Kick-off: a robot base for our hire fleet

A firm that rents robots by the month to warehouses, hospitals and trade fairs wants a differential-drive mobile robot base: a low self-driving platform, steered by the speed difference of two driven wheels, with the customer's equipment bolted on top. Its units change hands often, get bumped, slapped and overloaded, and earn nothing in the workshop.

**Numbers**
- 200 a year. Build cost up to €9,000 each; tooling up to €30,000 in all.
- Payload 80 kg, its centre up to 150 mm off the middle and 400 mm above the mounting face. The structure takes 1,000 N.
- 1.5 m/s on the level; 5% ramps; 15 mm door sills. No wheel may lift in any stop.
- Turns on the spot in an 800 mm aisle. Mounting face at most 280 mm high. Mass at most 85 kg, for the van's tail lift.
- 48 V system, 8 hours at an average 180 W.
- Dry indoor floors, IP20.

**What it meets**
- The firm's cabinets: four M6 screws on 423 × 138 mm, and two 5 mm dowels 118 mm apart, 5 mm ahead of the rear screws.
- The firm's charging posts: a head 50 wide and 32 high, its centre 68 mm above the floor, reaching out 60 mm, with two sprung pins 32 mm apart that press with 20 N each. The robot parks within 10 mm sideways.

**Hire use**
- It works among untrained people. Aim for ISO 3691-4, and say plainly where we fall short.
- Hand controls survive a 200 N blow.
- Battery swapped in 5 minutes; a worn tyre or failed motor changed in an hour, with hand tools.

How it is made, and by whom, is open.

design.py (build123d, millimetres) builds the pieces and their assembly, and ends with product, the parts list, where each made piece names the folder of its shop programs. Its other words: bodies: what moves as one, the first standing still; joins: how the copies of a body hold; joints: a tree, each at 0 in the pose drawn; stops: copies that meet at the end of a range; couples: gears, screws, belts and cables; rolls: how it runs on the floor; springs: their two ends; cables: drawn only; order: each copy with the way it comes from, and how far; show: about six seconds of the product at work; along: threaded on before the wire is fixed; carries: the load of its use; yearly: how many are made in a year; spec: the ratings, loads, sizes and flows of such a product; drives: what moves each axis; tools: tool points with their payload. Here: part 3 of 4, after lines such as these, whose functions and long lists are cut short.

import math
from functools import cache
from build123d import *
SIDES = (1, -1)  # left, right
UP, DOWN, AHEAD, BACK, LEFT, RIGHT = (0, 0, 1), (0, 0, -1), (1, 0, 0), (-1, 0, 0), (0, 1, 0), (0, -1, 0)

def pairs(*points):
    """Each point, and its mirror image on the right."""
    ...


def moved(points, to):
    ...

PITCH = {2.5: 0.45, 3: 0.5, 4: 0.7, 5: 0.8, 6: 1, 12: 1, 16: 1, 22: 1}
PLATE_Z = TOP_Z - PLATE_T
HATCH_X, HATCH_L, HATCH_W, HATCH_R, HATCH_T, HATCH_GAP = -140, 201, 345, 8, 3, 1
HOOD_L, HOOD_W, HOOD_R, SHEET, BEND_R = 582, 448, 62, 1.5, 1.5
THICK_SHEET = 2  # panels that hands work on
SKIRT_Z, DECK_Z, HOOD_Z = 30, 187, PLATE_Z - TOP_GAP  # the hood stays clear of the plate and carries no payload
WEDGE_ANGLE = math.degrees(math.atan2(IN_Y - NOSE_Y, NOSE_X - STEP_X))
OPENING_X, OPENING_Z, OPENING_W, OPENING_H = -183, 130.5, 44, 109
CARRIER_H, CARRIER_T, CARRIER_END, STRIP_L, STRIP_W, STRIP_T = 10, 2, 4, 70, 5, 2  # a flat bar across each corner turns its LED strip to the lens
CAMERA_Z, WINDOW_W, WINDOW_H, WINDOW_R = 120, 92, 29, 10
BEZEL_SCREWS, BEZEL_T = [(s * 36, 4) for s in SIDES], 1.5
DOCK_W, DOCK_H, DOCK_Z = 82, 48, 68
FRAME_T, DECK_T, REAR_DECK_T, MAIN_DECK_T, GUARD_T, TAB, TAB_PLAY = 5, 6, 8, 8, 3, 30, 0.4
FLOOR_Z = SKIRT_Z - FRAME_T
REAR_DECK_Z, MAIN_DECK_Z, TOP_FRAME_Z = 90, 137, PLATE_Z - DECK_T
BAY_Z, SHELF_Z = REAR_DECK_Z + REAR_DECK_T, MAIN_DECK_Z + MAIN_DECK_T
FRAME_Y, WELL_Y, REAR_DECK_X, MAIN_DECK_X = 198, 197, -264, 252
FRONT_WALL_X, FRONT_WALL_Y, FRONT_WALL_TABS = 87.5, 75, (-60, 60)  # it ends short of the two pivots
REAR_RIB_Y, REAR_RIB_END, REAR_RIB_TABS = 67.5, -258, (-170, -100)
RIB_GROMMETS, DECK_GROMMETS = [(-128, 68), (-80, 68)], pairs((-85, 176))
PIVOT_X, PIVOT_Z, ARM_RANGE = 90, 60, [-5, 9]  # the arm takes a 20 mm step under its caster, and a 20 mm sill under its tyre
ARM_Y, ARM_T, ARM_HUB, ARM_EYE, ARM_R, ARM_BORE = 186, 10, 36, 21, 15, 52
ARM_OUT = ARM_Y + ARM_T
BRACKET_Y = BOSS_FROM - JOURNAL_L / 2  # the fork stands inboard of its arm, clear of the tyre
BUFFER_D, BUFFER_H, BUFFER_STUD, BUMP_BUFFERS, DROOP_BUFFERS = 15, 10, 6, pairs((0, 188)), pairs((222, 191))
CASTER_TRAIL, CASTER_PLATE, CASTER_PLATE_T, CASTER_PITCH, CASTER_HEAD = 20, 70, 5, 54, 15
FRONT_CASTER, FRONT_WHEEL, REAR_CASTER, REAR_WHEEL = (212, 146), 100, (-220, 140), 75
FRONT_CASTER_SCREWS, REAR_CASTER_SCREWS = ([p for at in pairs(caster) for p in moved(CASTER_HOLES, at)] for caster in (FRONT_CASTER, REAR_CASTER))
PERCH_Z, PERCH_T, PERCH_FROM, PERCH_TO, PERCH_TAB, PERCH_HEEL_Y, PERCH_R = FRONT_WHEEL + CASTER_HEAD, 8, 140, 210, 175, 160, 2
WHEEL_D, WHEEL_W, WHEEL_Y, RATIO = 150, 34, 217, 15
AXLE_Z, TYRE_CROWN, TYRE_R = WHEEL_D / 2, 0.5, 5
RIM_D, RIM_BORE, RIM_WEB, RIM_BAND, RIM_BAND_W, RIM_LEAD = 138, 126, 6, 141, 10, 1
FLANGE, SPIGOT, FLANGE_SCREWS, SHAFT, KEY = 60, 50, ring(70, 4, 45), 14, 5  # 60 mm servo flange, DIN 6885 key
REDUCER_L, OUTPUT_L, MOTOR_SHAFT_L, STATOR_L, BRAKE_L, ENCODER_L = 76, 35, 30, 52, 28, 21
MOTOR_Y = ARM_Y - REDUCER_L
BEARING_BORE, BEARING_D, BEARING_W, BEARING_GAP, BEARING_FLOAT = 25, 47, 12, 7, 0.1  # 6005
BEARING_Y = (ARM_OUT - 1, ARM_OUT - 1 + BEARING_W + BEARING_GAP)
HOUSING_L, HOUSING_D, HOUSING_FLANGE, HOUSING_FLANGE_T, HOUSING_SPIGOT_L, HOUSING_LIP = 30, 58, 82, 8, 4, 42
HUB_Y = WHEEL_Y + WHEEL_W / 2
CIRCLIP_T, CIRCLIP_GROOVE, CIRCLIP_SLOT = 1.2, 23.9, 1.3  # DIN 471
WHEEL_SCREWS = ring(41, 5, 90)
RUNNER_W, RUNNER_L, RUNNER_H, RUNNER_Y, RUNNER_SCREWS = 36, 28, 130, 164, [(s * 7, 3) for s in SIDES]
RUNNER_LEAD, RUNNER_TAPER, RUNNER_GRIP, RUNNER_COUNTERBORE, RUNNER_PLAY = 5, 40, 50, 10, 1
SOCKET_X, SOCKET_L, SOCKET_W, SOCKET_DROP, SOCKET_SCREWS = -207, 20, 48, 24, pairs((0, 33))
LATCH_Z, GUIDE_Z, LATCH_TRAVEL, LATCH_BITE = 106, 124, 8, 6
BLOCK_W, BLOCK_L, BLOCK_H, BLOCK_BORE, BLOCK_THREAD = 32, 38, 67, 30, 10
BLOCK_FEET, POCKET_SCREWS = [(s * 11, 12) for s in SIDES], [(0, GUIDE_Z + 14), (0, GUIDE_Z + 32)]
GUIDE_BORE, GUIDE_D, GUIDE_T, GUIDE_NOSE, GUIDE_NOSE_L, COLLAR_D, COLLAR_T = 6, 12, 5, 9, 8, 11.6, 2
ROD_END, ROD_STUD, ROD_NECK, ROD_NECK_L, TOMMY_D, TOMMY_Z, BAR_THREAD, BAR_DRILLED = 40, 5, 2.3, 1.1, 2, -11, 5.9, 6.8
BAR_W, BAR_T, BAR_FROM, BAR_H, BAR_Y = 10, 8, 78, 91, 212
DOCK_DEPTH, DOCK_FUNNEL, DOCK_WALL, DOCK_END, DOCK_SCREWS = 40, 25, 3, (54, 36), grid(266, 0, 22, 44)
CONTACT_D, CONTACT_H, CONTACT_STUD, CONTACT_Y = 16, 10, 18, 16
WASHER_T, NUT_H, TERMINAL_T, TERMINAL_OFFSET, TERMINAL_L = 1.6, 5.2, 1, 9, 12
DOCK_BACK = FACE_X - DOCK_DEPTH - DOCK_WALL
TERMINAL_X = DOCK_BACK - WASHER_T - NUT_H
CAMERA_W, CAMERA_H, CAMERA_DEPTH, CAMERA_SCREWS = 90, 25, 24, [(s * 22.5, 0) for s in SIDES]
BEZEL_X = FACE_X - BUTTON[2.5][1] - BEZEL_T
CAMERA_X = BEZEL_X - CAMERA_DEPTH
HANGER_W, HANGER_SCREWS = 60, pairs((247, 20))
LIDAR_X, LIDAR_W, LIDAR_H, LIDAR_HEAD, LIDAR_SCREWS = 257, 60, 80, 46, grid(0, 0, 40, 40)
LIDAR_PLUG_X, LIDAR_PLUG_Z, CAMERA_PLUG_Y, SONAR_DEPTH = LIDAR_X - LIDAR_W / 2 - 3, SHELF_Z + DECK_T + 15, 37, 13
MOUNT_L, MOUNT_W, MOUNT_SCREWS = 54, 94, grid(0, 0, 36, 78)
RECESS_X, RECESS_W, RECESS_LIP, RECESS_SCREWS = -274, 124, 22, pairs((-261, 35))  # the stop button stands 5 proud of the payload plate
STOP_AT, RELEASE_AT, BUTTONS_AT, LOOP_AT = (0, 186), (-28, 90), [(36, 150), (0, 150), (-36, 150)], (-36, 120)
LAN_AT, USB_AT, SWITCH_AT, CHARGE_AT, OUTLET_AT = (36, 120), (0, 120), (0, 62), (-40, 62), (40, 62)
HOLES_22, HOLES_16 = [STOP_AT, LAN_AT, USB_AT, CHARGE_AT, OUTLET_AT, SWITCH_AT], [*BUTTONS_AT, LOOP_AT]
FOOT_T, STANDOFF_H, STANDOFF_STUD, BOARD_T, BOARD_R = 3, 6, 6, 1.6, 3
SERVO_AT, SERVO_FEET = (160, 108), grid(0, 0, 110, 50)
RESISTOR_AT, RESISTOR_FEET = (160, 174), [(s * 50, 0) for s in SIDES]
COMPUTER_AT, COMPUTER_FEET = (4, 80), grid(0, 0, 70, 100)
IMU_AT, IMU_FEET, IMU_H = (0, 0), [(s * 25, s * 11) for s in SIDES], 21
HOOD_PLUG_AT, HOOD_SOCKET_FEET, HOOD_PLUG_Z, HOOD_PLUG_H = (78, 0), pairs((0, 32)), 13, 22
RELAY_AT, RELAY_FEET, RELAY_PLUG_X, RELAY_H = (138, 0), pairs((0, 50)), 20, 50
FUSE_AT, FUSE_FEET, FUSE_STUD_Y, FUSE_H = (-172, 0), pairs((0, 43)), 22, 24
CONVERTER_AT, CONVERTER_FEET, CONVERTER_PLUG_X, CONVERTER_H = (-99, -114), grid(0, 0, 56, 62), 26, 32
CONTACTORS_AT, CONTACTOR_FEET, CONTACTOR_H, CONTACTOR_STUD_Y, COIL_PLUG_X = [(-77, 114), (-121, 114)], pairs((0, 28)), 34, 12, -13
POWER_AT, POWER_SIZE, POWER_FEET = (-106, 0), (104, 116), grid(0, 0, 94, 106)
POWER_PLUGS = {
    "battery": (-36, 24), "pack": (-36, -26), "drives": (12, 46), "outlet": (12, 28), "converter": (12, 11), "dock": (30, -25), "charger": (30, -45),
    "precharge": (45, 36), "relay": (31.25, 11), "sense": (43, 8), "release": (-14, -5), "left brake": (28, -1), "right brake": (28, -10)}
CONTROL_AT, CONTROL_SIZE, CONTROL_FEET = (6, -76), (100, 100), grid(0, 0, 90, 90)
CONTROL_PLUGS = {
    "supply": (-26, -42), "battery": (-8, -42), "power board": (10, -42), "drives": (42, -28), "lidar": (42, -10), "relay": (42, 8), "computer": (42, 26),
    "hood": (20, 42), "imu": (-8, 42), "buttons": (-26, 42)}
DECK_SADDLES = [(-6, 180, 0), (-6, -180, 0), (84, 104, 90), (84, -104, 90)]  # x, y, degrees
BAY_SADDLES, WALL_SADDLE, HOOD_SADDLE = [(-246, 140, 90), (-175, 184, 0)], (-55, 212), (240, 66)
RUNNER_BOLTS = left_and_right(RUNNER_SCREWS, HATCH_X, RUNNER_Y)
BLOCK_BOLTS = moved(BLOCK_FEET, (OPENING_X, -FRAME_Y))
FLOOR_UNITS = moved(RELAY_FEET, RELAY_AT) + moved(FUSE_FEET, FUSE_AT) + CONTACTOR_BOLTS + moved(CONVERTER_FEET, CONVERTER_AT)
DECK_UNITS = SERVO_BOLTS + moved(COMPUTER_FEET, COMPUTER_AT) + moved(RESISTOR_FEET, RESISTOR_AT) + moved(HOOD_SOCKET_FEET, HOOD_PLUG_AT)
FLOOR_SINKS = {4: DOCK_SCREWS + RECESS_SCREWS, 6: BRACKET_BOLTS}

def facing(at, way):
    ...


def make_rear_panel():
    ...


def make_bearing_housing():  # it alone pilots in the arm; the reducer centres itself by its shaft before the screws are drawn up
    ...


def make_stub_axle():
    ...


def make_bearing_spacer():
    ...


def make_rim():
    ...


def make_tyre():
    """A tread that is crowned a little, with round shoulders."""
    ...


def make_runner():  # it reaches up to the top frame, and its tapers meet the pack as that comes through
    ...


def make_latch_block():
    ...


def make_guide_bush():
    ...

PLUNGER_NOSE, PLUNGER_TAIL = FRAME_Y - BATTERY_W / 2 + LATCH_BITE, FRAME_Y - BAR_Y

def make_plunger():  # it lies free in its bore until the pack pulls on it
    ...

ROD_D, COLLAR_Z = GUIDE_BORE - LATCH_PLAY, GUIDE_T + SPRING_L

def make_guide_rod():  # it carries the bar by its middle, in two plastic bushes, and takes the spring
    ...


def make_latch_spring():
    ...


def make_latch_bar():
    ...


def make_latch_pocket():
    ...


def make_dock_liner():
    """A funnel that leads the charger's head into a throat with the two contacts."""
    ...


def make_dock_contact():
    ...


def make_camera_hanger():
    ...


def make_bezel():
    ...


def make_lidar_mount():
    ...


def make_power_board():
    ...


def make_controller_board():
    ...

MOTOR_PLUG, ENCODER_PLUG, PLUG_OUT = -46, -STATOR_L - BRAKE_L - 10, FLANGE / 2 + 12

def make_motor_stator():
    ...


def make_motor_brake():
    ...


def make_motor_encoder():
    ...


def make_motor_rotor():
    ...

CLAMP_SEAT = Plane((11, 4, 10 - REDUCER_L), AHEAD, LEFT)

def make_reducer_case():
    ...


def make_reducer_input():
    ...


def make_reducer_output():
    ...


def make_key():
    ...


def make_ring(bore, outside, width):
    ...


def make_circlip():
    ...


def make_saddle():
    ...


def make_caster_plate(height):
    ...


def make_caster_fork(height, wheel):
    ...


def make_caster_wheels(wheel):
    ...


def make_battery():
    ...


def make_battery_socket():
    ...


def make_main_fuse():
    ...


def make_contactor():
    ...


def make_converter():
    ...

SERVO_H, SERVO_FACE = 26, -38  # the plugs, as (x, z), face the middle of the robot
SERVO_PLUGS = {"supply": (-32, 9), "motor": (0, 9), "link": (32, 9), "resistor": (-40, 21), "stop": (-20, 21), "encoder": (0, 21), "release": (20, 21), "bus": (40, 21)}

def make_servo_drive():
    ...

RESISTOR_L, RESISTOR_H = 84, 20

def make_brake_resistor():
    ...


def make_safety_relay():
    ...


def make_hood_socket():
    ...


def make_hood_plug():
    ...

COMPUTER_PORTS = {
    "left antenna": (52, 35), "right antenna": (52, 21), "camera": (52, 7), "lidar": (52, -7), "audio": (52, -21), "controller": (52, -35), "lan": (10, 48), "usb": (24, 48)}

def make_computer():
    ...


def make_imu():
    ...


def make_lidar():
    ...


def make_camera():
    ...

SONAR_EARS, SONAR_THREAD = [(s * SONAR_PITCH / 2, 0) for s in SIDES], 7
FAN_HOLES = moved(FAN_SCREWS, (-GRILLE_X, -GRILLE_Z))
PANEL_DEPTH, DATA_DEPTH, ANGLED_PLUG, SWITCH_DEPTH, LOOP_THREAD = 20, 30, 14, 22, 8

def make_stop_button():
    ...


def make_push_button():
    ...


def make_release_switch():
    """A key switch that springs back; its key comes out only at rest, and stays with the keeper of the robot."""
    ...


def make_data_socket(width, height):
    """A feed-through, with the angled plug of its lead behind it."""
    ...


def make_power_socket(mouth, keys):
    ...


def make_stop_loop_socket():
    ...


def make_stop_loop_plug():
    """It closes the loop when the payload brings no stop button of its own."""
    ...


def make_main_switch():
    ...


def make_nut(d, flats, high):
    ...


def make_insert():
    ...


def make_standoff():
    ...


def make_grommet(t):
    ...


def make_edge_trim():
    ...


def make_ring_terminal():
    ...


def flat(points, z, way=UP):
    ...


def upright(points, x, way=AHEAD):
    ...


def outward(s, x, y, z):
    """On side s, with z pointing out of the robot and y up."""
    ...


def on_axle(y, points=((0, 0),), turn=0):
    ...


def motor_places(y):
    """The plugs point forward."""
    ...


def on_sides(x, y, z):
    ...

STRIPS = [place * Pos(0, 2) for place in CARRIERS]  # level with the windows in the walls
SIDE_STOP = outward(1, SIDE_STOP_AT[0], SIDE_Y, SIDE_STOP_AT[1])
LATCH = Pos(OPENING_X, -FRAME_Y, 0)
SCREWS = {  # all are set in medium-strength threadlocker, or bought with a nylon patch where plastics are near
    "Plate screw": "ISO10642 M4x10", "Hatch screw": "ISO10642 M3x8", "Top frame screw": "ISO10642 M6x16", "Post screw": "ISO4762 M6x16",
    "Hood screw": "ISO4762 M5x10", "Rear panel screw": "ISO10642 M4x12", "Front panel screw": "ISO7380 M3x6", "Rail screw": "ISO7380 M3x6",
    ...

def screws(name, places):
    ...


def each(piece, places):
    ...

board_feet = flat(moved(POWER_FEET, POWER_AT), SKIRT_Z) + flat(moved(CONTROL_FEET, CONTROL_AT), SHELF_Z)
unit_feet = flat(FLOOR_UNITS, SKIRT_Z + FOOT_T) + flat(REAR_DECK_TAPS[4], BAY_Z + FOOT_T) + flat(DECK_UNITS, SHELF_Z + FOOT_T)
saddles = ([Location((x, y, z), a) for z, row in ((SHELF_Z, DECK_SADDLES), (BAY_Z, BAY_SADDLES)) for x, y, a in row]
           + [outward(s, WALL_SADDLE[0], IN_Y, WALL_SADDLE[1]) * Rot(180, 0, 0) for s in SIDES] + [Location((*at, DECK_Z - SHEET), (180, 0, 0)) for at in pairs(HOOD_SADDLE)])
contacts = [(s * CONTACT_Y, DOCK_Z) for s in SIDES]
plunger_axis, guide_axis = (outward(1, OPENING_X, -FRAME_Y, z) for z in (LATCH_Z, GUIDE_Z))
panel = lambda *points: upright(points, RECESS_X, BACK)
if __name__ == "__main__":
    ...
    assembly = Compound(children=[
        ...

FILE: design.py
        *screws("Front caster screw", flat(FRONT_CASTER_SCREWS, PERCH_Z - CASTER_PLATE_T, DOWN)),  # Front caster screw
        *each(make_caster_plate(REAR_DECK_Z), [Pos(*at) for at in pairs(REAR_CASTER)]),  # Caster plate
        *each(make_caster_fork(REAR_DECK_Z, REAR_WHEEL), [Pos(*at) for at in pairs(REAR_CASTER)]),  # Caster fork
        *each(make_caster_wheels(REAR_WHEEL), [facing((x - CASTER_TRAIL, y, REAR_WHEEL / 2), LEFT) for x, y in pairs(REAR_CASTER)]),  # Caster wheels
        *screws("Rear caster screw", flat(REAR_CASTER_SCREWS, REAR_DECK_Z - CASTER_PLATE_T, DOWN)),  # Rear caster screw

        *each(make_motor_stator(), motor_places(MOTOR_Y)),  # Motor stator
        *each(make_motor_brake(), motor_places(MOTOR_Y - STATOR_L)),  # Motor brake
        *each(make_motor_encoder(), motor_places(MOTOR_Y - STATOR_L - BRAKE_L)),  # Motor encoder
        *each(make_motor_rotor(), on_axle(MOTOR_Y)),  # Motor rotor

        *screws("Motor screw", on_axle(MOTOR_Y - 8, FLANGE_SCREWS, 180)),  # Motor screw
        *each(make_reducer_case(), on_axle(ARM_Y)),  # Reducer case
        *each(make_reducer_input(), on_axle(ARM_Y)),  # Reducer input
        *screws("Clamp screw", [place * CLAMP_SEAT.location for place in on_axle(ARM_Y)]),  # Clamp screw
        *each(make_reducer_output(), on_axle(ARM_Y)),  # Reducer output
        *each(make_key(), on_axle(ARM_Y)),  # Key
        *each(make_bearing_housing(), on_axle(ARM_OUT)),  # Bearing housing
        *screws("Housing screw", on_axle(ARM_OUT + HOUSING_FLANGE_T, FLANGE_SCREWS)),  # Housing screw
        *each(make_ring(32.4, BEARING_D, BEARING_W), on_axle(BEARING_Y[0]) + on_axle(BEARING_Y[1])),  # Bearing outer ring
        *each(make_ring(BEARING_BORE, 32, BEARING_W), on_axle(BEARING_Y[0]) + on_axle(BEARING_Y[1])),  # Bearing inner ring
        *each(make_bearing_spacer(), on_axle(BEARING_Y[0] + BEARING_W)),  # Bearing spacer
        *each(make_stub_axle(), on_axle(HUB_Y)),  # Stub axle
        *each(make_circlip(), on_axle(BEARING_Y[0] - CIRCLIP_T)),  # Circlip
        *each(make_rim(), on_axle(WHEEL_Y)),  # Rim
        *each(make_tyre(), on_axle(WHEEL_Y)),  # Tyre
        *screws("Wheel screw", on_axle(HUB_Y + RIM_WEB, WHEEL_SCREWS)),  # Wheel screw

        Pos(HATCH_X, 0, BAY_Z) * make_battery(),  # Battery-1
        Pos(SOCKET_X, 0, BAY_Z) * make_battery_socket(),  # Battery socket-1
        *each(make_runner(), on_sides(HATCH_X, RUNNER_Y, BAY_Z)),  # Runner
        *screws("Runner screw", flat(RUNNER_BOLTS, BAY_Z + RUNNER_GRIP)),  # Runner screw
        LATCH * make_latch_block(),  # Latch block-1
        *screws("Latch screw", flat(BLOCK_BOLTS, REAR_DECK_Z, DOWN)),  # Latch screw
        plunger_axis * make_plunger(),  # Plunger-1
        *each(make_guide_bush(), [guide_axis * Pos(0, 0, BLOCK_BORE - GUIDE_T), guide_axis * Location((0, 0, GUIDE_T), (180, 0, 0))]),  # Guide bush
        guide_axis * Pos(0, 0, GUIDE_T) * make_latch_spring(),  # Latch spring-1
        LATCH * make_latch_pocket(),  # Latch pocket-1
        *screws("Pocket screw", [LATCH * facing((x, -THICK_SHEET, z), RIGHT) for x, z in POCKET_SCREWS]),  # Pocket screw
        LATCH * make_latch_bar(),  # Latch bar-1
        guide_axis * make_guide_rod(),  # Guide rod-1
        *screws("Bar screw", [facing((OPENING_X, -BAR_Y - BAR_T, LATCH_Z), RIGHT)]),  # Bar screw

        Location() * make_dock_liner(),  # Dock liner-1
        *each(make_insert(), flat(DOCK_SCREWS, SKIRT_Z, DOWN)),  # Dock insert
        *each(make_dock_contact(), upright(contacts, DOCK_BACK + DOCK_WALL)),  # Dock contact
        *each(make_ring(6.4, 12, WASHER_T), upright(contacts, DOCK_BACK, BACK)),  # Contact washer
        *each(make_nut(6, 10, NUT_H), upright(contacts, DOCK_BACK - WASHER_T, BACK) + upright(contacts, TERMINAL_X - TERMINAL_T, BACK)),  # Contact nut
        *each(make_ring_terminal(), upright(contacts, TERMINAL_X, BACK)),  # Ring terminal
        *screws("Floor screw", flat(FLOOR_SINKS[4], FLOOR_Z, DOWN)),  # Floor screw
        Location() * make_camera_hanger(),  # Camera hanger-1
        *screws("Hanger screw", flat(HANGER_SCREWS, SHELF_Z)),  # Hanger screw
        *each(make_camera(), upright([(0, CAMERA_Z)], CAMERA_X)),  # Camera
        *each(make_bezel(), upright([(0, CAMERA_Z)], BEZEL_X)),  # Bezel
        *screws("Bezel screw", upright(moved(BEZEL_SCREWS, (0, CAMERA_Z)), BEZEL_X + BEZEL_T)),  # Bezel screw
        Pos(LIDAR_X, 0, SHELF_Z) * make_lidar_mount(),  # Lidar mount-1
        Pos(LIDAR_X, 0, SHELF_Z + DECK_T) * make_lidar(),  # Lidar-1
        *screws("Lidar screw", flat(moved(LIDAR_SCREWS, (LIDAR_X, 0)), SHELF_Z, DOWN)),  # Lidar screw
        *screws("Mount screw", flat(moved(MOUNT_SCREWS, (LIDAR_X, 0)), SHELF_Z + DECK_T)),  # Mount screw

        *each(make_standoff(), board_feet),  # Standoff
        Pos(*POWER_AT, SKIRT_Z + STANDOFF_H) * make_power_board(),  # Power board-1
        Pos(*CONTROL_AT, SHELF_Z + STANDOFF_H) * make_controller_board(),  # Controller board-1
        *screws("Small screw", [p * Pos(0, 0, STANDOFF_H + BOARD_T) for p in board_feet] + upright(moved(CAMERA_SCREWS, (0, CAMERA_Z)), CAMERA_X - SHEET, BACK)),  # Small screw
        Pos(*FUSE_AT, SKIRT_Z) * make_main_fuse(),  # Main fuse-1
        *each(make_contactor(), [Pos(*at, SKIRT_Z) for at in CONTACTORS_AT]),  # Contactor
        Pos(*CONVERTER_AT, SKIRT_Z) * make_converter(),  # Converter-1
        Pos(*RELAY_AT, SKIRT_Z) * make_safety_relay(),  # Safety relay-1
        *each(make_servo_drive(), on_sides(*SERVO_AT, SHELF_Z)),  # Servo drive
        Pos(*RESISTOR_AT, SHELF_Z) * make_brake_resistor(),  # Brake resistor-1
        Pos(*HOOD_PLUG_AT, SHELF_Z) * make_hood_socket(),  # Hood socket-1
        Pos(*HOOD_PLUG_AT, SHELF_Z + HOOD_PLUG_Z) * make_hood_plug(),  # Hood plug-1
        Pos(*COMPUTER_AT, SHELF_Z) * make_computer(),  # Computer-1
        *screws("Unit screw", unit_feet),  # Unit screw
        Pos(*IMU_AT, SHELF_Z) * make_imu(),  # IMU-1
        *screws("IMU screw", flat(moved(IMU_FEET, IMU_AT), SHELF_Z + FOOT_T)),  # IMU screw
        *each(make_grommet(FRAME_T), [outward(s, x, REAR_RIB_Y, z) for s in SIDES for x, z in RIB_GROMMETS]),  # Rib grommet
        *each(make_grommet(REAR_DECK_T), flat(DECK_GROMMETS, REAR_DECK_Z + REAR_DECK_T / 2)),  # Deck grommet
        Location() * make_edge_trim(),  # Edge trim-1
        *each(make_saddle(), saddles),  # Cable saddle

        Location() * make_rear_panel(),  # Rear panel-1
        *screws("Rear panel screw", flat(RECESS_SCREWS, PLATE_Z)),  # Rear panel screw
        *each(make_stop_button(), [*panel(STOP_AT), SIDE_STOP]),  # Stop button
        *each(make_push_button(), panel(*BUTTONS_AT)),  # Push button
        *each(make_release_switch(), panel(RELEASE_AT)),  # Release switch
        *each(make_stop_loop_socket(), panel(LOOP_AT)),  # Stop loop socket
        *each(make_stop_loop_plug(), panel(LOOP_AT)),  # Stop loop plug
        *each(make_data_socket(11.9, 8.5), panel(LAN_AT)),  # LAN socket
        *each(make_data_socket(12.5, 5.1), panel(USB_AT)),  # USB socket
        *each(make_power_socket(18, 2), panel(CHARGE_AT)),  # Charge socket
        *each(make_power_socket(14, 1), panel(OUTLET_AT)),  # Power socket
        *each(make_main_switch(), panel(SWITCH_AT)),  # Main switch
        *each(make_nut(22, 26, 3), upright(HOLES_22[:-1], RECESS_X + THICK_SHEET) + panel(SWITCH_AT) + [SIDE_STOP * Pos(0, 0, -SHEET) * Rot(180, 0, 0)]),  # Panel nut M22
        *each(make_nut(16, 19, 3), upright([*HOLES_16, RELEASE_AT], RECESS_X + THICK_SHEET)),  # Panel nut M16
    ])


def made(name, material, finish, **more):
    return name, {"folder": name.lower().replace(" ", "_"), "material": material, "finish": finish, **more}


def bought(name, what, finish=None, material=None, grams=None, **more):
    return name, {key: value for key, value in {"bought": what, "finish": finish, "material": material, "grams": grams, **more}.items() if value}


def thread(d, points, z0, z1, male=False):
    return [{"male": male, "d": d, "pitch": PITCH[d], "from": [x, y, z0], "to": [x, y, z1]} for x, y in points]


def copies(name, *numbers):
    return [f"{name}-{n}" for n in numbers]


def run(name, first, last):
    return copies(name, *range(first, last + 1))


def put(names, way=UP, travel=40, **more):
    return {"put": [names] if isinstance(names, str) else names, "from": list(way), "travel": travel, **more}


def start(name):
    return {"put": [name]}


def group(name, *steps):
    return {"group": name, "steps": list(steps)}


S235, DC01, AL6061, FREE_CUTTING = "mild steel S235", "steel DC01", "aluminium 6061-T6", "free-cutting steel 11SMnPb30"
WHITE, BLACK, GREY, ZINC = "#e4e4e6 paint", "#303032 paint", "#55585c paint", "zinc steel"
MOTOR = "brushless servo motor 48 V 200 W 3000 rpm 0.64 N m, 60 mm flange, with 24 V 6 W brake 0.4 N m and safety sin/cos encoder with two outputs"
REDUCER = "planetary reducer 60 mm, two stages, 15:1, 30 N m"
CASTER, LARGE_CASTER = (f"twin-wheel swivel caster {wheel} mm, 100 kg" for wheel in (REAR_WHEEL, FRONT_WHEEL))
CENTRE = [(0, 0)]

PIECES = dict([
    *[made(name, S235, GREY) for name in ("Floor", "Mid bulkhead", "Front bulkhead", "Rear rib", "Nose rib", "Rear deck", "Main deck", "Pivot boss")],
    *[made(name, S235, GREY) for name in ("Centre rib", "Bay wall", "Wheel guard")],
    *[made(name, "structural steel S355", GREY) for name in ("Arm plate", "Caster perch")],
    *[made(name, S235, BLACK) for name in ("Top frame", "Payload plate", "Hatch")],
    *[made(name, DC01, WHITE) for name in ("Rear wall", "Front wall", "Wedge wall", "Deck half", "Hood lug", "Front panel", "Latch pocket")],
    made("Lamp carrier", S235, WHITE),
    *[made(name, FREE_CUTTING, ZINC) for name in ("Long post", "Short post")],
    *[made(name, "steel C45", "blackened steel") for name in ("Pivot bracket", "Bearing housing", "Stub axle", "Bearing spacer")],
    *[made(name, AL6061, "aluminium") for name in ("Latch block", "Lidar mount")],
    made("Latch bar", AL6061, "aluminium", threads=[{"male": False, "d": 3, "pitch": PITCH[3], "from": [0, PLUNGER_TAIL, GUIDE_Z], "to": [0, PLUNGER_TAIL - BAR_THREAD, GUIDE_Z]}]),
    made("Rim", AL6061, BLACK),
    made("Hatch pad", "foam", "black foam"),
    made("Rear panel", DC01, BLACK),
    made("Wheel cover", "ABS", "#e4e4e6 plastic"),
    made("Lamp lens", "PC", "#ffffff plastic"),
    made("Nameplate", "aluminium 5052-H32", "#0a0a0a paint"),
    made("Bumper rail", "aluminium 5052-H32", "aluminium"),
    made("Pivot pin", "case-hardening steel 16MnCr5", "steel"),
    made("Keeper", S235, ZINC),
    made("Tyre", "TPU", "#2c2c2e plastic"),
    *[made(name, "acetal (POM)", "white plastic") for name in ("Runner", "Guide bush")],
    made("Plunger", "stainless steel 303", "stainless steel"),
    made("Guide rod", "stainless steel 303", "stainless steel", threads=thread(3, CENTRE, PLUNGER_TAIL - ROD_STUD, PLUNGER_TAIL - ROD_NECK_L, True)),
    made("Latch spring", "stainless steel 304", "stainless steel"),
    made("Dock liner", "PA12", "#141414 plastic"),
    made("Dock contact", "copper", "nickel"),
    made("Camera hanger", DC01, ZINC),
    made("Bezel", "ABS", "#d2d2d4 plastic"),
    made("Power board", "FR4", "green"),
    made("Controller board", "FR4", "green"),
    made("Bracket shim", DC01, ZINC),
    *[bought(name, what, "blackened steel" if name in ("Plate screw", "Hatch screw") else None) for name, what in SCREWS.items()],
    bought("Clinch nut M3", "CLINCH M3"),
    bought("Clinch nut M4", "CLINCH M4"),
    bought("Hood washer", "heavy washer DIN 7349 M5, captive on its screw", ZINC, "steel C45", 2.4),
    bought("Bracket dowel", "ISO2338 5x10"),
    bought("Dock insert", "INSERT M4x6"),
    bought("Contact washer", "ISO7089 M6"),
    bought("Contact nut", "ISO4032 M6"),
    bought("Ring terminal", "right-angle crimp ring terminal M6 for 4 mm2", "tin", "copper", 3),
    bought("Bearing outer ring", "BEARING 6005"),  # sealed both sides, 2RS
    bought("Bearing inner ring", "BEARING 6005"),
    bought("Circlip", "circlip DIN 471 25 x 1.2", "blackened steel", "spring steel", 2, flexible=True),
    bought("Key", "parallel key DIN 6885 A 5 x 5 x 25", "steel", "steel C45", 5),
    bought("Bush", "flanged self-lubricating bush 20 x 23 x 16.5", "bronze", "sintered bronze", 16),
    bought("Buffer", "rubber buffer 15 x 10 with M4 stud", "black rubber", "rubber NR", 5, threads=thread(4, CENTRE, 0, -BUFFER_STUD, True)),
    bought("Caster plate", CASTER, ZINC, S235, 200),
    bought("Caster fork", CASTER, ZINC, S235, 260),
    bought("Caster wheels", CASTER, "#2c2c2e plastic", "PA6", 240),
    bought("Front caster plate", LARGE_CASTER, ZINC, S235, 200),
    bought("Front caster fork", LARGE_CASTER, ZINC, S235, 290),
    bought("Front caster wheels", LARGE_CASTER, "#2c2c2e plastic", "PA6", 380),
    bought("Motor stator", MOTOR, "#1c1c1e paint", "aluminium A380", 620),
    bought("Motor brake", MOTOR, "#1c1c1e paint", S235, 380),
    bought("Motor encoder", MOTOR, "#1c1c1e plastic", "PA6-GF30", 70),
    bought("Motor rotor", MOTOR, "steel", "steel C45", 280),
    bought("Reducer case", REDUCER, "aluminium", "alloy steel 42CrMo4", 800, threads=thread(5, FLANGE_SCREWS, 0, -10) + thread(5, FLANGE_SCREWS, -REDUCER_L, 18 - REDUCER_L)),
    bought("Reducer input", REDUCER, "steel", "alloy steel 42CrMo4", 130,
           threads=[{"male": False, "d": 4, "pitch": PITCH[4], "from": [*CLAMP_SEAT.offset(-4.5).origin], "to": [*CLAMP_SEAT.offset(-15).origin]}]),
    bought("Reducer output", REDUCER, "steel", "alloy steel 42CrMo4", 290),
    bought("Battery", "LiFePO4 battery pack 48 V 30 Ah 30 A with BMS, protection and thermistor", "#24467a paint", DC01, 13000),
    bought("Battery socket", "floating blind-mate battery connector 60 V 60 A, 2 power and 4 signal poles", "black plastic", "PBT-GF30 V0", 70),
    bought("Main fuse", "MIDI fuse 40 A 58 V in its holder", "black plastic", "PA6-GF30 V0", 60),
    bought("Contactor", "DC contactor 60 V 50 A with mirror contact, coil 24 V 4 W with suppressor", "black plastic", "PBT-GF30 V0", 190),
    bought("Converter", "DC-DC converter 36-60 V to 24 V 6 A", "aluminium", "aluminium A380", 290),
    bought("Safety relay", "two-channel safety controller 24 V 5 W with two sin/cos encoder inputs (SLS, SS1), safety-edge input, feedback loop, "
           "separate semiconductor and 60 V relay outputs, and screw foot", "yellow plastic", "PA6 V0", 360),
    bought("Servo drive", "servo drive 24-60 V, 10 A rated, 25 A peak, CANopen, with 24 V logic input, two-channel STO, SS1 input, brake output and release input, and 57 V chopper",
           "#2a2a2c paint", AL6061, 330),
    bought("Brake resistor", "aluminium-clad brake resistor 6.8 ohm 100 W", "aluminium", AL6061, 150),
    bought("Hood socket", "keyed socket, 24 poles, 60 V 3 A, with screw foot", "black plastic", "PA6 V0", 25),
    bought("Hood plug", "keyed latching plug, 24 poles, 60 V 3 A", "black plastic", "PA6 V0", 18),
    bought("Computer", "fanless navigation computer 9-36 V 20 W with Wi-Fi and RS-232", "#3a3c40 paint", AL6061, 520),
    bought("IMU", "inertial sensor 5 V 0.3 W, RS-232", "#b02820 paint", AL6061, 45),
    bought("Lidar", "2D lidar sensor 270 degrees, 9-36 V 2 W, Ethernet, with antivalent field-select inputs and two protective-field outputs", "#18181a plastic", "PC", 170,
           threads=thread(3, LIDAR_SCREWS, 0, 7)),
    bought("Camera", "depth camera 5 V 2.5 W, USB 3", "#101012 plastic", AL6061, 75, threads=thread(3, CAMERA_SCREWS, 0, 6) + thread(2.5, BEZEL_SCREWS, CAMERA_DEPTH, CAMERA_DEPTH - 6)),
    bought("Sonar", "ultrasonic range sensor 5 V 0.1 W", "#2a2a2c plastic", "ABS", 14, threads=thread(2.5, SONAR_EARS, 0, -SONAR_THREAD)),
    bought("Bumper", "self-adhesive contact safety edge 15 x 15, cut to length, with end caps and lead", "#2e2e30 rubber", "rubber EPDM", 110),
    bought("Antenna", "dual-band Wi-Fi puck antenna, M12 stud", "#2a2a2c plastic", "ABS", 30, threads=thread(12, CENTRE, 0, -9, True)),
    bought("Antenna nut", "panel nut M12 x 1", "brass", "brass C360", 3, threads=thread(12, CENTRE, 0, 3)),
    bought("Lamp strip", "self-adhesive LED strip 5 mm, 24 V 0.6 W", "white plastic", "silicone", 2),
    bought("Speaker", "speaker 44 mm 8 ohm 2 W with adhesive gasket", "black plastic", "ABS", 25),
    bought("Fan", "fan 40 x 40 x 10, 24 V 1.2 W, with M3 inserts", "black plastic", "PBT-GF30", 16, threads=thread(3, FAN_HOLES, 10, 0)),
    bought("Standoff", "male-female standoff M3 x 6", "brass", "brass C360", 1.3, threads=thread(3, CENTRE, 0, -STANDOFF_STUD, True) + thread(3, CENTRE, STANDOFF_H, STANDOFF_H - 5)),
    bought("Rib grommet", "open grommet 22 x 28 for 5 mm", "black rubber", "rubber EPDM", 4),
    bought("Deck grommet", "open grommet 22 x 28 for 8 mm", "black rubber", "rubber EPDM", 5),
    bought("Edge trim", "U-section edge trim for 8 mm, cut to length", "black rubber", "rubber EPDM", 6),
    bought("Cable saddle", "self-adhesive locking wire saddle 22 x 26", "white plastic", "PA6", 1),
    bought("Stop button", "short-body emergency stop button 22 mm, 2 NC contacts, 24 V 3 A", "red plastic", "PA6", 35, threads=thread(22, CENTRE, -SHEET, -PANEL_DEPTH, True)),
    bought("Push button", "push button 16 mm, 24 V 2 A", "stainless steel", "stainless steel 304", 14, threads=thread(16, CENTRE, 0, -PANEL_DEPTH, True)),
    bought("Release switch", "spring-return key switch 16 mm (hold-to-run), 1 NO and 1 NC contact, 60 V 2 A", "stainless steel", "stainless steel 304", 24,
           threads=thread(16, CENTRE, 0, -PANEL_DEPTH, True)),
    bought("Stop loop socket", "M12 panel socket 16 mm, 8 poles, 24 V 2 A", "nickel", "brass C360", 14,
           threads=thread(16, CENTRE, 0, -PANEL_DEPTH, True) + thread(12, CENTRE, 3, 1 - LOOP_THREAD)),
    bought("Stop loop plug", "M12 bridging plug, 8 poles, 24 V 2 A", "yellow plastic", "PA6", 10, threads=thread(12, CENTRE, 3, 3 - LOOP_THREAD, True)),
    bought("LAN socket", "RJ45 feed-through 22 mm with angled plug", "black plastic", "PA6", 22, threads=thread(22, CENTRE, 0, -PANEL_DEPTH, True)),
    bought("USB socket", "USB-A feed-through 22 mm with angled plug", "black plastic", "PA6", 20, threads=thread(22, CENTRE, 0, -PANEL_DEPTH, True)),
    bought("Charge socket", "keyed panel socket 22 mm, 2 power and 2 pilot poles, 60 V 25 A", "nickel", "brass C360", 28, threads=thread(22, CENTRE, 0, -PANEL_DEPTH, True)),
    bought("Power socket", "keyed panel socket 22 mm, 3 poles (steady plus, plus cut by an emergency stop, minus), 60 V 15 A", "nickel", "brass C360", 28, threads=thread(22, CENTRE, 0, -PANEL_DEPTH, True)),
    bought("Main switch", "rotary battery switch 60 V 100 A", "red plastic", "PA6-GF30 V0", 70, threads=thread(22, CENTRE, 0, 8, True)),
    bought("Panel nut M22", "panel nut M22 x 1", "nickel", "brass C360", 5, threads=thread(22, CENTRE, 0, 3)),
    bought("Panel nut M16", "panel nut M16 x 1", "nickel", "brass C360", 3, threads=thread(16, CENTRE, 0, 3)),
])

NAMES = ("left", "right")
CASTER_NAMES = ("front left", "front right", "rear left", "rear right")
BODIES, JOINTS, STOPS, SPRINGS, COUPLES, DRIVES = {"frame": ["Floor-1"]}, [], [], [], [], []
FRONT_RIBS = copies("Nose rib", 1, 2) + ["Centre rib-1"]
REAR_WALLS = copies("Rear rib", 1, 2) + copies("Bay wall", 1, 2)
FRAME_SADDLES = ["Main deck-1"] * len(DECK_SADDLES) + ["Rear deck-1"] * len(BAY_SADDLES)
SADDLE_SEATS = FRAME_SADDLES + ["Rear wall-1"] * 2 + copies("Deck half", 1, 2)

# MIG fillet and plug welds on the frame and the arms, TIG seams and spot welds on the hood
JOINS = [
    *[["Floor-1", plate, "weld"] for plate in ["Mid bulkhead-1", "Front bulkhead-1", *REAR_WALLS, *FRONT_RIBS]],
    *[["Rear deck-1", plate, "weld"] for plate in ["Mid bulkhead-1", *REAR_WALLS, *copies("Wheel guard", 1, 2)]],
    *[["Main deck-1", plate, "weld"] for plate in ["Mid bulkhead-1", "Front bulkhead-1", *FRONT_RIBS, *copies("Wheel guard", 1, 2)]],
    *[[rib, "Mid bulkhead-1", "weld"] for rib in [*REAR_WALLS, "Centre rib-1"]], *[[rib, "Front bulkhead-1", "weld"] for rib in FRONT_RIBS],
    ["Rear wall-1", "Front wall-1", "weld"], ["Rear wall-1", "Wedge wall-1", "weld"],
    *[[deck, wall, "weld"] for deck in copies("Deck half", 1, 2) for wall in ("Front wall-1", "Wedge wall-1")],
    *[[f"Hood lug-{n}", "Rear wall-1" if n < 5 else "Wedge wall-1", "weld"] for n in range(1, 7)],
    *[[f"Lamp carrier-{n}", "Front wall-1" if n < 3 else "Rear wall-1", "weld"] for n in range(1, 5)],
    *[[f"Clinch nut M4-{n}", sheet, "press"] for n, sheet in enumerate(["Rear panel-1"] * 4 + ["Camera hanger-1"] * 2, 1)],
    *[[f"Clinch nut M3-{n}", sheet, "press"] for n, sheet in enumerate(
        ["Front panel-1"] * 4 + ["Front wall-1"] * 4 + ["Rear wall-1", "Front wall-1"] * 2 + ["Front wall-1", "Rear wall-1"] * 2, 1)],
    *[[f"Lamp lens-{n}", "Front wall-1" if n < 3 else "Rear wall-1", "glue"] for n in range(1, 5)],
    *[[f"Lamp strip-{n}", f"Lamp carrier-{n}", "glue"] for n in range(1, 5)],
    ["Nameplate-1", "Wedge wall-1", "glue"], ["Speaker-1", "Rear wall-1", "glue"], ["Bumper-1", "Bumper rail-1", "glue"],
    *[[pad, "Hatch-1", "glue"] for pad in copies("Hatch pad", 1, 2)],
    *[[insert, "Dock liner-1", "press"] for insert in run("Dock insert", 1, 4)],  # knurled, and melted in with a hot tip
    *[[f"Rib grommet-{n}", f"Rear rib-{(n + 1) // 2}", "snap"] for n in range(1, 5)],
    *[[grommet, "Rear deck-1", "snap"] for grommet in copies("Deck grommet", 1, 2)], ["Edge trim-1", "Main deck-1", "snap"], ["Hood plug-1", "Hood socket-1", "snap"],
    *[[f"Cable saddle-{n}", seat, "glue"] for n, seat in enumerate(SADDLE_SEATS, 1)],
]


def drive_unit(n, s):
    """Bodies, joints and joins of one side, and the steps that build its arm."""
    side, out, inward = NAMES[n - 1], (0, s, 0), (0, -s, 0)
    one = lambda *names: [f"{name}-{n}" for name in names]
    both = lambda name: copies(name, n, n + 2)
    some = lambda name, count: run(name, (n - 1) * count + 1, n * count)
    motor, reducer = one("Motor stator", "Motor brake", "Motor encoder"), one("Reducer case", "Reducer input", "Reducer output")
    bearings = [copies("Bearing outer ring", k) + copies("Bearing inner ring", k) for k in (n, n + 2)]
    plate, perch, boss, pin, bracket = one("Arm plate", "Caster perch", "Pivot boss", "Pivot pin", "Pivot bracket")
    housing, axle, rotor = one("Bearing housing", "Stub axle", "Motor rotor")

    BODIES[f"{side} arm"] = [plate, perch, boss, pin, housing, *motor, *one("Keeper", "Reducer case", "Front caster plate"), *both("Bearing outer ring"),
                             *some("Keeper screw", 2), *some("Motor screw", 4), *some("Housing screw", 4), *some("Front caster screw", 4)]
    BODIES[f"{side} wheel"] = [*one("Tyre", "Rim", "Stub axle", "Bearing spacer", "Circlip", "Key", "Reducer output"), *both("Bearing inner ring"), *some("Wheel screw", 5)]
    BODIES[f"{side} rotor"] = one("Motor rotor", "Reducer input", "Clamp screw")
    JOINTS.extend([  # an arm has no drive: it rocks until its tyre and its caster both stand on the floor
        {"name": f"{side} arm", "type": "hinge", "on": "frame", "moves": f"{side} arm", "at": [PIVOT_X, s * BRACKET_Y, PIVOT_Z], "axis": LEFT, "range": ARM_RANGE, "holds_by": "load"},
        {"name": f"{side} wheel", "type": "hinge", "on": f"{side} arm", "moves": f"{side} wheel", "at": [0, s * WHEEL_Y, AXLE_Z], "axis": LEFT},
        {"name": f"{side} rotor", "type": "hinge", "on": f"{side} arm", "moves": f"{side} rotor", "at": [0, s * MOTOR_Y, AXLE_Z], "axis": LEFT}])
    STOPS.extend({"joint": f"{side} arm", "at": end, "between": [plate, buffer]} for end, buffer in zip(ARM_RANGE, copies("Buffer", n + 2, n)))
    COUPLES.append({"follows": f"{side} rotor", "drive": f"{side} wheel", "ratio": RATIO, "between": reducer[1:], "unit": True})
    DRIVES.append({"joint": f"{side} wheel", "by": [motor[0], rotor], "rated": 9, "peak": 27, "speed": 1200, "brake": True})
    JOINS.extend([
        [plate, perch, "weld"], [plate, boss, "weld"], [pin, boss, "press"], *[[bush, bracket, "press"] for bush in both("Bush")],
        *[[dowel, bracket, "press"] for dowel in some("Bracket dowel", 2)],
        *[[inner, axle, "press"] for _, inner in bearings],
        [*one("Circlip"), axle, "snap"], [*one("Key", "Reducer output"), "press"], [*one("Tyre", "Rim"), "overmould"], [rotor, reducer[1], "clamp"]])

    return [
        group(f"{side} hub", start(axle), put(bearings[1], inward, 50), put(one("Bearing spacer"), inward), put(housing, inward, 50), put(bearings[0], inward),
              put(one("Circlip"), inward)),
        group(f"{side} gearmotor", {"put": reducer}, put(one("Key"), (-s, 0, 0), 20), put([*motor, rotor], inward), put(some("Motor screw", 4), inward, 110),
              put(one("Clamp screw"), UP)),
        group(f"{side} road wheel", start(*one("Rim")), put(one("Tyre"), out, in_place="poured")),  # moulded round the primed rim
        group(f"{side} fork", start(bracket), put(both("Bush")[0], inward), put(both("Bush")[1], out)),
        group(f"{side} drive", start(plate), put(boss, inward), put(perch), put(pin, out, 130),
              put(f"@{side} hub", out), put(f"@{side} gearmotor", inward, 50), put(some("Housing screw", 4), out, 50),
              put(f"@{side} road wheel", out, 50), put(some("Wheel screw", 5), out),
              put(f"@{side} fork", inward, 100), put(one("Keeper"), inward), put(some("Keeper screw", 2), inward)),
        put(f"@{side} drive", out, 230), put(some("Bracket dowel", 2), DOWN, 15), put(some("Bracket screw", 4), DOWN),
        put(one("Bracket shim"), out, 100), put(copies("Bracket screw", 2 * n + 7, 2 * n + 8)),
        {"put": copies("Buffer", n + 2), "path": [[0, 0, -BUFFER_STUD - 1], [0, s * 60, 0]]}]


DRIVE_STEPS = [step for n, s in enumerate(SIDES, 1) for step in drive_unit(n, s)]
CASTERS = [(kind, n, at, height, wheel)
           for kind, left, height, wheel in (("Front caster", FRONT_CASTER, PERCH_Z, FRONT_WHEEL), ("Caster", REAR_CASTER, REAR_DECK_Z, REAR_WHEEL))
           for n, at in enumerate(pairs(left), 1)]
for name, (kind, n, (x, y), height, wheel) in zip(CASTER_NAMES, CASTERS):
    BODIES[f"{name} fork"], BODIES[f"{name} caster"] = copies(f"{kind} fork", n), copies(f"{kind} wheels", n)
    carrier = f"{NAMES[n - 1]} arm" if x > 0 else "frame"
    JOINTS += [
        {"name": f"{name} swivel", "type": "hinge", "on": carrier, "moves": f"{name} fork", "at": [x, y, height - 6], "axis": UP},
        {"name": f"{name} caster", "type": "hinge", "on": f"{name} fork", "moves": f"{name} caster", "at": [x - CASTER_TRAIL, y, wheel / 2], "axis": LEFT}]
BODIES["latch"] = ["Plunger-1", "Latch bar-1", "Guide rod-1", "Bar screw-1"]
JOINTS.append({"name": "latch", "type": "slide", "on": "frame", "moves": "latch", "at": [OPENING_X, -FRAME_Y, GUIDE_Z], "axis": RIGHT, "range": [0, LATCH_TRAVEL]})
STOPS += [{"joint": "latch", "at": 0, "between": ["Guide rod-1", "Guide bush-1"]}, {"joint": "latch", "at": LATCH_TRAVEL, "between": ["Plunger-1", "Latch pocket-1"]}]
SPRINGS.append({"copy": "Latch spring-1", "from": ["frame", [OPENING_X, GUIDE_T - FRAME_Y, GUIDE_Z]], "to": ["latch", [OPENING_X, COLLAR_Z - FRAME_Y, GUIDE_Z]]})

ORDER = [
    start("Floor-1"), put("Mid bulkhead-1"), put("Front bulkhead-1"), put(copies("Rear rib", 1, 2), UP, 120), put(FRONT_RIBS, UP, 120), put(copies("Bay wall", 1, 2), UP, 120),
    put("Rear deck-1", UP, 60), put("Main deck-1"), put(copies("Wheel guard", 1, 2), UP, 60),
    put(run("Buffer", 1, 2), DOWN, 12), put(copies("Rib grommet", 1, 2), LEFT, 15), put(copies("Rib grommet", 3, 4), RIGHT, 15),
    put(copies("Deck grommet", 1, 2)), put("Edge trim-1"),
    put(copies("Long post", 1, 2) + run("Short post", 1, 4)), put(run("Post screw", 1, 6), DOWN, 140),
    *DRIVE_STEPS,
    group("latch", start("Latch block-1"), put("Guide bush-1", RIGHT, 50), put("Guide rod-1", RIGHT, 60), put("Latch spring-1", RIGHT, 50), put("Guide bush-2", RIGHT),
          put("Plunger-1", RIGHT, 60), put("Latch pocket-1", RIGHT), put(copies("Pocket screw", 1, 2), RIGHT), put("Latch bar-1", RIGHT), put("Bar screw-1", RIGHT)),
    *[put([f"{kind} {part}-{n}" for part in ("plate", "fork", "wheels")], DOWN, 140) for kind, n, *_ in CASTERS],
    put(run("Front caster screw", 1, 8) + run("Rear caster screw", 1, 8), DOWN, 140),
    put(["Main fuse-1", "Converter-1", *copies("Contactor", 1, 2)], UP, 80), put("Safety relay-1", UP, 130),
    put(["Battery socket-1", *copies("Servo drive", 1, 2), "Brake resistor-1", "Computer-1", "Hood socket-1"]), put(run("Unit screw", 1, len(FLOOR_UNITS + SOCKET_SCREWS + DECK_UNITS)), UP, 130),
    put(copies("Runner", 1, 2)), put(run("Runner screw", 1, 4), UP, 150),
    put(run("Standoff", 1, 8), UP, 80), put(["Power board-1", "Controller board-1"], UP, 80), put(run("Small screw", 1, 8), UP, 80),
    put("IMU-1"), put(copies("IMU screw", 1, 2)), put(run("Cable saddle", 1, len(FRAME_SADDLES))),

    group("dock", start("Dock liner-1"), put(run("Dock insert", 1, 4), DOWN), put(copies("Dock contact", 1, 2), AHEAD, 70),
          put(copies("Contact washer", 1, 2), BACK), put(copies("Contact nut", 1, 2), BACK), put(copies("Ring terminal", 1, 2), BACK), put(copies("Contact nut", 3, 4), BACK)),
    put("@dock", AHEAD, 70), put(run("Floor screw", 1, 4), DOWN),
    group("camera", start("Camera hanger-1"), put(copies("Clinch nut M4", 5, 6), DOWN), put("Camera-1", AHEAD), put(copies("Small screw", 9, 10), BACK),
          put("Bezel-1", AHEAD), put(copies("Bezel screw", 1, 2), AHEAD)),
    put("@camera", AHEAD, 60), put(copies("Hanger screw", 1, 2)),
    group("lidar", start("Lidar mount-1"), put("Lidar-1"), put(run("Lidar screw", 1, 4), DOWN)),
    put("@lidar"), put(run("Mount screw", 1, 4), UP, 100),
    group("controls", start("Rear panel-1"),
          *[{"put": copies("Clinch nut M4", n, n + 1), "path": [[0, 0, lift], [40, 0, 0]]} for n, lift in ((1, 5), (3, -5))],
          put(["Stop button-1", *run("Push button", 1, 3), "Release switch-1", "Stop loop socket-1", "LAN socket-1", "USB socket-1", "Charge socket-1", "Power socket-1"], BACK, 60),
          put(run("Panel nut M22", 1, 5) + run("Panel nut M16", 1, 5), AHEAD, 60), put("Main switch-1", AHEAD), put("Panel nut M22-6", BACK), put("Stop loop plug-1", BACK)),
    put("@controls", BACK, 70), put(copies("Floor screw", 5, 6), DOWN),
    put("@latch", RIGHT, 60), put(copies("Latch screw", 1, 2), DOWN, 100),
    group("front panel", start("Front panel-1"), put(run("Clinch nut M3", 1, 4), BACK)),
    group("hood", start("Rear wall-1"), put("Front wall-1", AHEAD), put("Wedge wall-1", UP, 60), put(copies("Deck half", 1, 2)),
          put(run("Hood lug", 1, 6), DOWN, 70), put(run("Lamp carrier", 1, 4), DOWN), put(run("Clinch nut M3", 5, 8), BACK),
          put(run("Clinch nut M3", 9, 12), RIGHT), put(run("Clinch nut M3", 13, 16), LEFT),
          put("Wheel cover-1", LEFT), put(run("Cover screw", 1, 4), LEFT), put("Wheel cover-2", RIGHT), put(run("Cover screw", 5, 8), RIGHT),
          put(run("Lamp strip", 1, 4), DOWN, 30), put(run("Lamp lens", 1, 4)), put("Nameplate-1", (math.sin(math.radians(WEDGE_ANGLE)), -math.cos(math.radians(WEDGE_ANGLE)), 0), 20),
          put("@front panel", BACK), put(run("Front panel screw", 1, 4), AHEAD), put(copies("Sonar", 1, 2), BACK), put(run("Sonar screw", 1, 4), AHEAD),
          put("Bumper rail-1", AHEAD, 90), put(run("Rail screw", 1, 4), AHEAD), put("Bumper-1", AHEAD, 90),
          put(copies("Antenna", 1, 2)), put(copies("Antenna nut", 1, 2), DOWN), put("Speaker-1", LEFT), put("Fan-1", RIGHT), put(run("Fan screw", 1, 4), LEFT),
          put("Stop button-2", LEFT), put("Panel nut M22-7", RIGHT), put(run("Cable saddle", len(FRAME_SADDLES) + 1, len(SADDLE_SEATS)), DOWN)),
    put("@hood", UP, 230), put(run("Hood washer", 1, 6), UP, 220), put(run("Hood screw", 1, 6), UP, 220), put("Hood plug-1"),
    put("Top frame-1"), put(run("Top frame screw", 1, 6) + copies("Rear panel screw", 1, 2)),
    put("Payload plate-1"), put(run("Plate screw", 1, 12)),
    put("Battery-1", UP, 160, aside={copy: [0, -LATCH_BITE - 0.5, 0] for copy in BODIES["latch"]}),
    group("hatch", start("Hatch-1"), put(copies("Hatch pad", 1, 2), DOWN)), put("@hatch"), put(run("Hatch screw", 1, 4)),
]


# Cables run from terminal to terminal through rounded corners

RED, DARK, ORANGE, GREEN, YELLOW, VIOLET, SIGNAL, DATA = (f"{colour} rubber" for colour in ("red", "black", "orange", "green", "yellow", "purple", "grey", "blue"))
CABLE_BEND = 3.8  # diameters
TWIN_D, TWIN_PITCH = 1.3, 2.5  # the pitch of a JST XH plug
PLUS, MINUS = 1, -1


def pack(pole):
    return SOCKET_X, 14 * pole, BAY_Z - SOCKET_DROP


def fuse(s):
    return FUSE_AT[0], s * FUSE_STUD_Y, SKIRT_Z + FUSE_H - 4


def power(plug, pole=0):
    (x, y), half_pitch = POWER_PLUGS[plug], {"battery": 3.6, "pack": 3.6, "outlet": -2.5}.get(plug, -3.6)
    return POWER_AT[0] + x + pole * half_pitch, POWER_AT[1] + y, SKIRT_Z + STANDOFF_H + BOARD_T


def precharge(s):
    x, y, z = power("precharge")
    return x, y + 2 * s, z


def control(plug):
    return *moved([CONTROL_PLUGS[plug]], CONTROL_AT)[0], SHELF_Z + STANDOFF_H + BOARD_T


def stud(n, s):
    return *moved([(0, s * CONTACTOR_STUD_Y)], CONTACTORS_AT[n - 1])[0], SKIRT_Z + CONTACTOR_H + 6


def coil(n):
    return *moved([(COIL_PLUG_X, 0)], CONTACTORS_AT[n - 1])[0], SKIRT_Z + CONTACTOR_H + 3


def converter(s):
    return CONVERTER_AT[0] + s * CONVERTER_PLUG_X, CONVERTER_AT[1], SKIRT_Z + CONVERTER_H


def servo(n, plug, pole=0):
    (x, y), (u, z), s = SERVO_AT, SERVO_PLUGS[plug], SIDES[n - 1]
    return x + s * u + 4 * pole, s * (y + SERVO_FACE), SHELF_Z + z


def relay(s, y):
    return RELAY_AT[0] + s * RELAY_PLUG_X, y, SKIRT_Z + RELAY_H


def computer(port):
    return *moved([COMPUTER_PORTS[port]], COMPUTER_AT)[0], SHELF_Z + 13


def lidar(y):
    return LIDAR_PLUG_X, y, LIDAR_PLUG_Z


def hood_socket(s, y):
    return HOOD_PLUG_AT[0] + 9 * s, y, SHELF_Z + 8


def hood_plug(x, y):
    return HOOD_PLUG_AT[0] + x, y, SHELF_Z + HOOD_PLUG_Z + HOOD_PLUG_H


def behind(at, y=0, z=0):
    """The terminals of a part on the rear panel."""
    return RECESS_X + PANEL_DEPTH, at[0] + y, at[1] + z


def angled(at, y=0, z=0):
    """The side of the plug behind a data socket."""
    return RECESS_X + DATA_DEPTH + ANGLED_PLUG / 2, at[0] + 8 * y, at[1] + 7 * z


def switch(s):
    return RECESS_X + THICK_SHEET + SWITCH_DEPTH, s * 10, SWITCH_AT[1] - 6


def contact(pole):
    return TERMINAL_X - TERMINAL_L, pole * CONTACT_Y, DOCK_Z + TERMINAL_OFFSET


def lamp(n, end):
    return tuple((STRIPS[n - 1] * Pos(end * (STRIP_L / 2 - 3), -STRIP_W / 2, STRIP_T)).position)


def cable(d, finish, *corners):
    points = [Vector(p) for p in corners]
    ways = [(b - a).normalized() for a, b in zip(points, points[1:])]
    through = [(points[0], ways[0])]
    for corner, before, after in zip(points[1:], ways, ways[1:]):
        half, radius = math.radians(before.get_angle(after)) / 2, CABLE_BEND * d
        tangent, crown = radius * math.tan(half), (after - before).normalized() * radius * (1 / math.cos(half) - 1)
        if (corner - through[-1][0]).length > tangent + 1.5:
            through.append((corner - before * tangent, before))
        through += [(corner + crown, (before + after).normalized())] * (half > math.pi / 7) + [(corner + after * tangent, after)]
    if (points[-1] - through[-1][0]).length < 1.5:
        through.pop()
    through.append((points[-1], ways[-1]))
    return {"d": d, "finish": finish, "through": [["frame", [round(v, 2) for v in at], [round(v, 3) for v in way]] for at, way in through]}


def twin(*corners):
    """A red and a black wire, side by side."""
    wires, side = [{"d": TWIN_D, "finish": finish, "through": []} for finish in (RED, DARK)], Vector(0, 1, 1)
    for body, at, way in cable(3, DARK, *corners)["through"]:
        side = (side - Vector(way) * side.dot(Vector(way))).normalized()
        for s, wire in zip(SIDES, wires):
            wire["through"].append([body, [round(v, 2) for v in Vector(at) + side * s * TWIN_PITCH / 2], way])
    return wires


def motor_leads(d, finish, station, ends, *corners):
    """Left and right. Each swings with its motor as far as the front bulkhead, and flexes beside the arm's pivot before it goes on to its plug."""
    leads = []
    for name, s, end in zip(NAMES, SIDES, ends):
        leads.append(cable(d, finish, *[(x, s * y, z) for x, y, z in ((PLUG_OUT, MOTOR_Y + station, corners[0][2]), *corners)], end))
        for point in leads[-1]["through"]:
            point[0] = f"{name} arm" if point[1][0] < FRONT_WALL_X else "frame"
    return leads


# Rails
#   48 V 30 A: battery (BMS) > 40 A main fuse > main switch > power board, 6 mm2. Its fused branches: drives 25 A, through contactor 1, 4 mm2;
#     payload outlet 10 A, 2.5 mm2, with a steady plus for the payload's computer and a plus through contactor 2 for what moves; converter 5 A.
#     A relay and 47 ohm on the board fill the drives and the payload for a second before the contactors close.
#   48 V ahead of the switch: dock and charging socket feed the pack through an ideal diode and a 20 A fuse each, 4 mm2. They charge it with the
#     robot off, are dead without a charger, and cannot pass the switch. The controller reads the voltage of both.
#   Braking: from 57 V the chopper of drive 1 puts up to 480 W into the brake resistor; the link between the drives brings it drive 2's share.
#   24 V 6 A: converter > controller board, fused 4 A > computer, lidar, safety relay (and by it coils and brakes), drives' logic, lamps and fan.
#   24 V 0.4 A, twice: main switch > 2 A fuse > the safety relay's permit > key switch, held by hand > a regulator for each brake > the drives'
#     release inputs, grey.
#   5 V 0.5 A and 3.3 V: regulators on the controller board, for the sonars, the IMU and its own chips. The camera takes 5 V from its USB port.
# Drivers and inputs
#   Each motor (5.5 A rated, 17 A peak) and its 24 V brake: its servo drive (25 A peak), orange lead. Each encoder: one green lead to that drive,
#     and one to the safety relay, a two-channel controller that so knows each wheel's speed and direction without the controller board.
#   Safety relay, yellow. Inputs: both stop buttons, external stop loop, bumper, the lidar's two field outputs, the key switch's NC contact, the
#     charging socket's pilot, the reset button, the controller's docking request, and both contactors' mirror contacts; a welded one bars the reset.
#     Outputs: SS1, both STO channels and the brake supply of each drive, the lidar's field, the precharge relay, both coils, and the permit.
#   Every stop is SS1: the motors brake at 0.8 m/s2, or 0.5 for loads more than 100 mm ahead, with 6 N m a wheel at most, so the tyres roll. Torque goes off and the brakes drop at standstill,
#     or at once if the speed falls by less than 0.4 m/s2. The brakes give the same 6 N m, and hold the laden robot on 5% nearly twice over.
#   A protective stop (field, bumper, charging pilot) leaves both contactors shut, and ends 2 s after its cause. An emergency stop (buttons, loop,
#     overspeed, a fault) opens both at standstill and waits for the reset. The outlet's steady plus and the computer stay on through either.
#   The safety relay picks the lidar's field from the measured speed, on antivalent lines: 3.1 m beyond the bumper at full speed, 1.5 m up to 1 m/s, and
#     0.5 m up to 0.5 m/s. It grants the docking field only under 0.1 m/s, and trips above 1.6 m/s forward and 0.3 m/s in reverse.
#   The key switch first asks for a stop. The permit closes only at standstill with the torque off and no stop button pressed, and opens above 0.5 m/s.
#   Drives and battery: CAN bus of the controller, purple. Computer and IMU: its RS-232 ports. Sonars, mode and pause buttons: its inputs, grey.
#   Lamps (red and black pairs) and fan: its low-side switches, through the hood's plug.
#   Lidar (Ethernet), camera (USB 3), LAN and USB sockets, antennas and speaker: the computer.
CABLES = [
    *motor_leads(6, ORANGE, MOTOR_PLUG, [servo(n, "motor") for n in (1, 2)], (49, 64, 75), (117, 50, 75), (160, 35, 154)),
    *motor_leads(5, GREEN, ENCODER_PLUG, [servo(n, "encoder") for n in (1, 2)], (51, 20, 75), (115, 46, 91), (160, 42, 166)),
    *motor_leads(4, GREEN, ENCODER_PLUG, [relay(1, s * 14) for s in SIDES], (70, 20, 82), (138, 20, 110), (158, 14, 110)),
    # 48 V from the battery through the main fuse and the main switch, and the tap ahead of the switch
    cable(5, RED, pack(PLUS), (-207, 14, 50), fuse(1)),
    cable(5, RED, fuse(-1), (-184, -20, 50), (-245, -10, 56), switch(-1)),
    cable(5, RED, switch(1), (-244, 10, 56), (-210, 8, 64), (-138, 24, 88), power("battery", PLUS)),
    cable(5, DARK, pack(MINUS), (-207, -14, 42), (-209, 30, 62), (-146, 24, 91), power("battery", MINUS)),
    cable(5, RED, fuse(-1), (-175, -42, 50), (-167, -53, 74), (-138, -26, 90), power("pack", PLUS)),
    # Drives, through contactor 1; the precharge wire passes it by
    cable(4, RED, power("drives", PLUS), (-98, 46, 87), (-70, 73, 70), stud(1, -1)),
    cable(4, RED, stud(1, 1), (-80, 136, 70), (-94, 171, 79), (-65, 185, 181), (-5, 186, 168), (68, 99, 196), (80, 95, 147), (89, 49, 153), (132, 38, 154),
          servo(1, "supply", PLUS)),
    cable(4, DARK, power("drives", MINUS), (-90, 46, 77), (-84, 67, 74), (-87, 166, 82), (-77, 173, 102), (-59, 181, 159), (-16, 191, 160), (80, 106, 162),
          (85, 52, 164), (124, 45, 154), servo(1, "supply", MINUS)),
    cable(2.5, RED, precharge(-1), (-61, 34, 63), (-88, 96, 68), stud(1, 1)),
    cable(4, RED, servo(1, "link", PLUS), (196, 59, 154), (209, 39, 154), (210, -37, 155), (196, -59, 154), servo(2, "supply", PLUS)),
    cable(4, DARK, servo(1, "link", MINUS), (188, 62, 154), (171, -2, 154), (188, -61, 154), servo(2, "supply", MINUS)),
    cable(4, DARK, (RESISTOR_AT[0] - RESISTOR_L / 2, RESISTOR_AT[1], SHELF_Z + 11), (100, 174, 156), (102, 135, 156), (98, 51, 196), (120, 47, 166),
          servo(1, "resistor")),
    # Payload outlet: one plus ahead of contactor 2, and one through it, with its own precharge wire
    cable(3.5, RED, stud(2, -1), (-127, 86, 70), (-136, 55, 70), (-230, 40, 67), behind(OUTLET_AT, 0, 5)),
    cable(2.5, RED, precharge(1), (-61, 38, 59), (-75, 57, 59), (-83, 80, 84), stud(2, 1)),
    cable(3.5, RED, power("outlet", PLUS), (-96, 28, 67), (-108, 50, 67), (-123, 66, 70), stud(2, -1)),
    cable(3.5, RED, stud(2, 1), (-130, 103, 70), (-137, 44, 62), behind(OUTLET_AT, 4)),
    cable(3.5, DARK, power("outlet", MINUS), (-92, 28, 76), (-121, 36, 62), behind(OUTLET_AT, -4)),
    # Charging socket and dock
    cable(4, RED, behind(CHARGE_AT, 4, -3), (-132, -36, 59), (-80, -45, 83), power("charger", PLUS)),
    cable(4, DARK, behind(CHARGE_AT, -4, -3), (-249, -44, 59), (-93, -38, 78), (-72, -45, 71), power("charger", MINUS)),
    cable(4, RED, power("dock", PLUS), (-80, -25, 81), (-87, -120, 67), (-99, -174, 76), (-51, -182, 171), (-4, -179, 167), (70, -117, 159), (127, -42, 148),
          (214, 16, 77), contact(PLUS)),
    cable(4, DARK, power("dock", MINUS), (-72, -25, 75), (-94, -178, 74), (-64, -188, 166), (1, -181, 162), (63, -130, 176), (120, -39, 143), (215, -16, 77),
          contact(MINUS)),
    cable(3, SIGNAL, power("sense"), (-63, 8, 64), (-87, -174, 82), (-64, -189, 149), (1, -172, 170), (16, -118, 178), control("power board")),
    # 24 V converter
    cable(4, DARK, power("converter"), (-94, 11, 71), (-130, -21, 65), (-125, -114, 85), converter(-1)),
    cable(4, DARK, converter(1), (-73, -114, 81), (-84, -171, 83), (-59, -190, 146), (8, -186, 172), (-20, -118, 185), control("supply")),
    # Brake release
    cable(3, SIGNAL, behind(RELEASE_AT, -3, -4), (-248, -31, 86), (-215, -33, 76), (-120, -5, 56), power("release")),
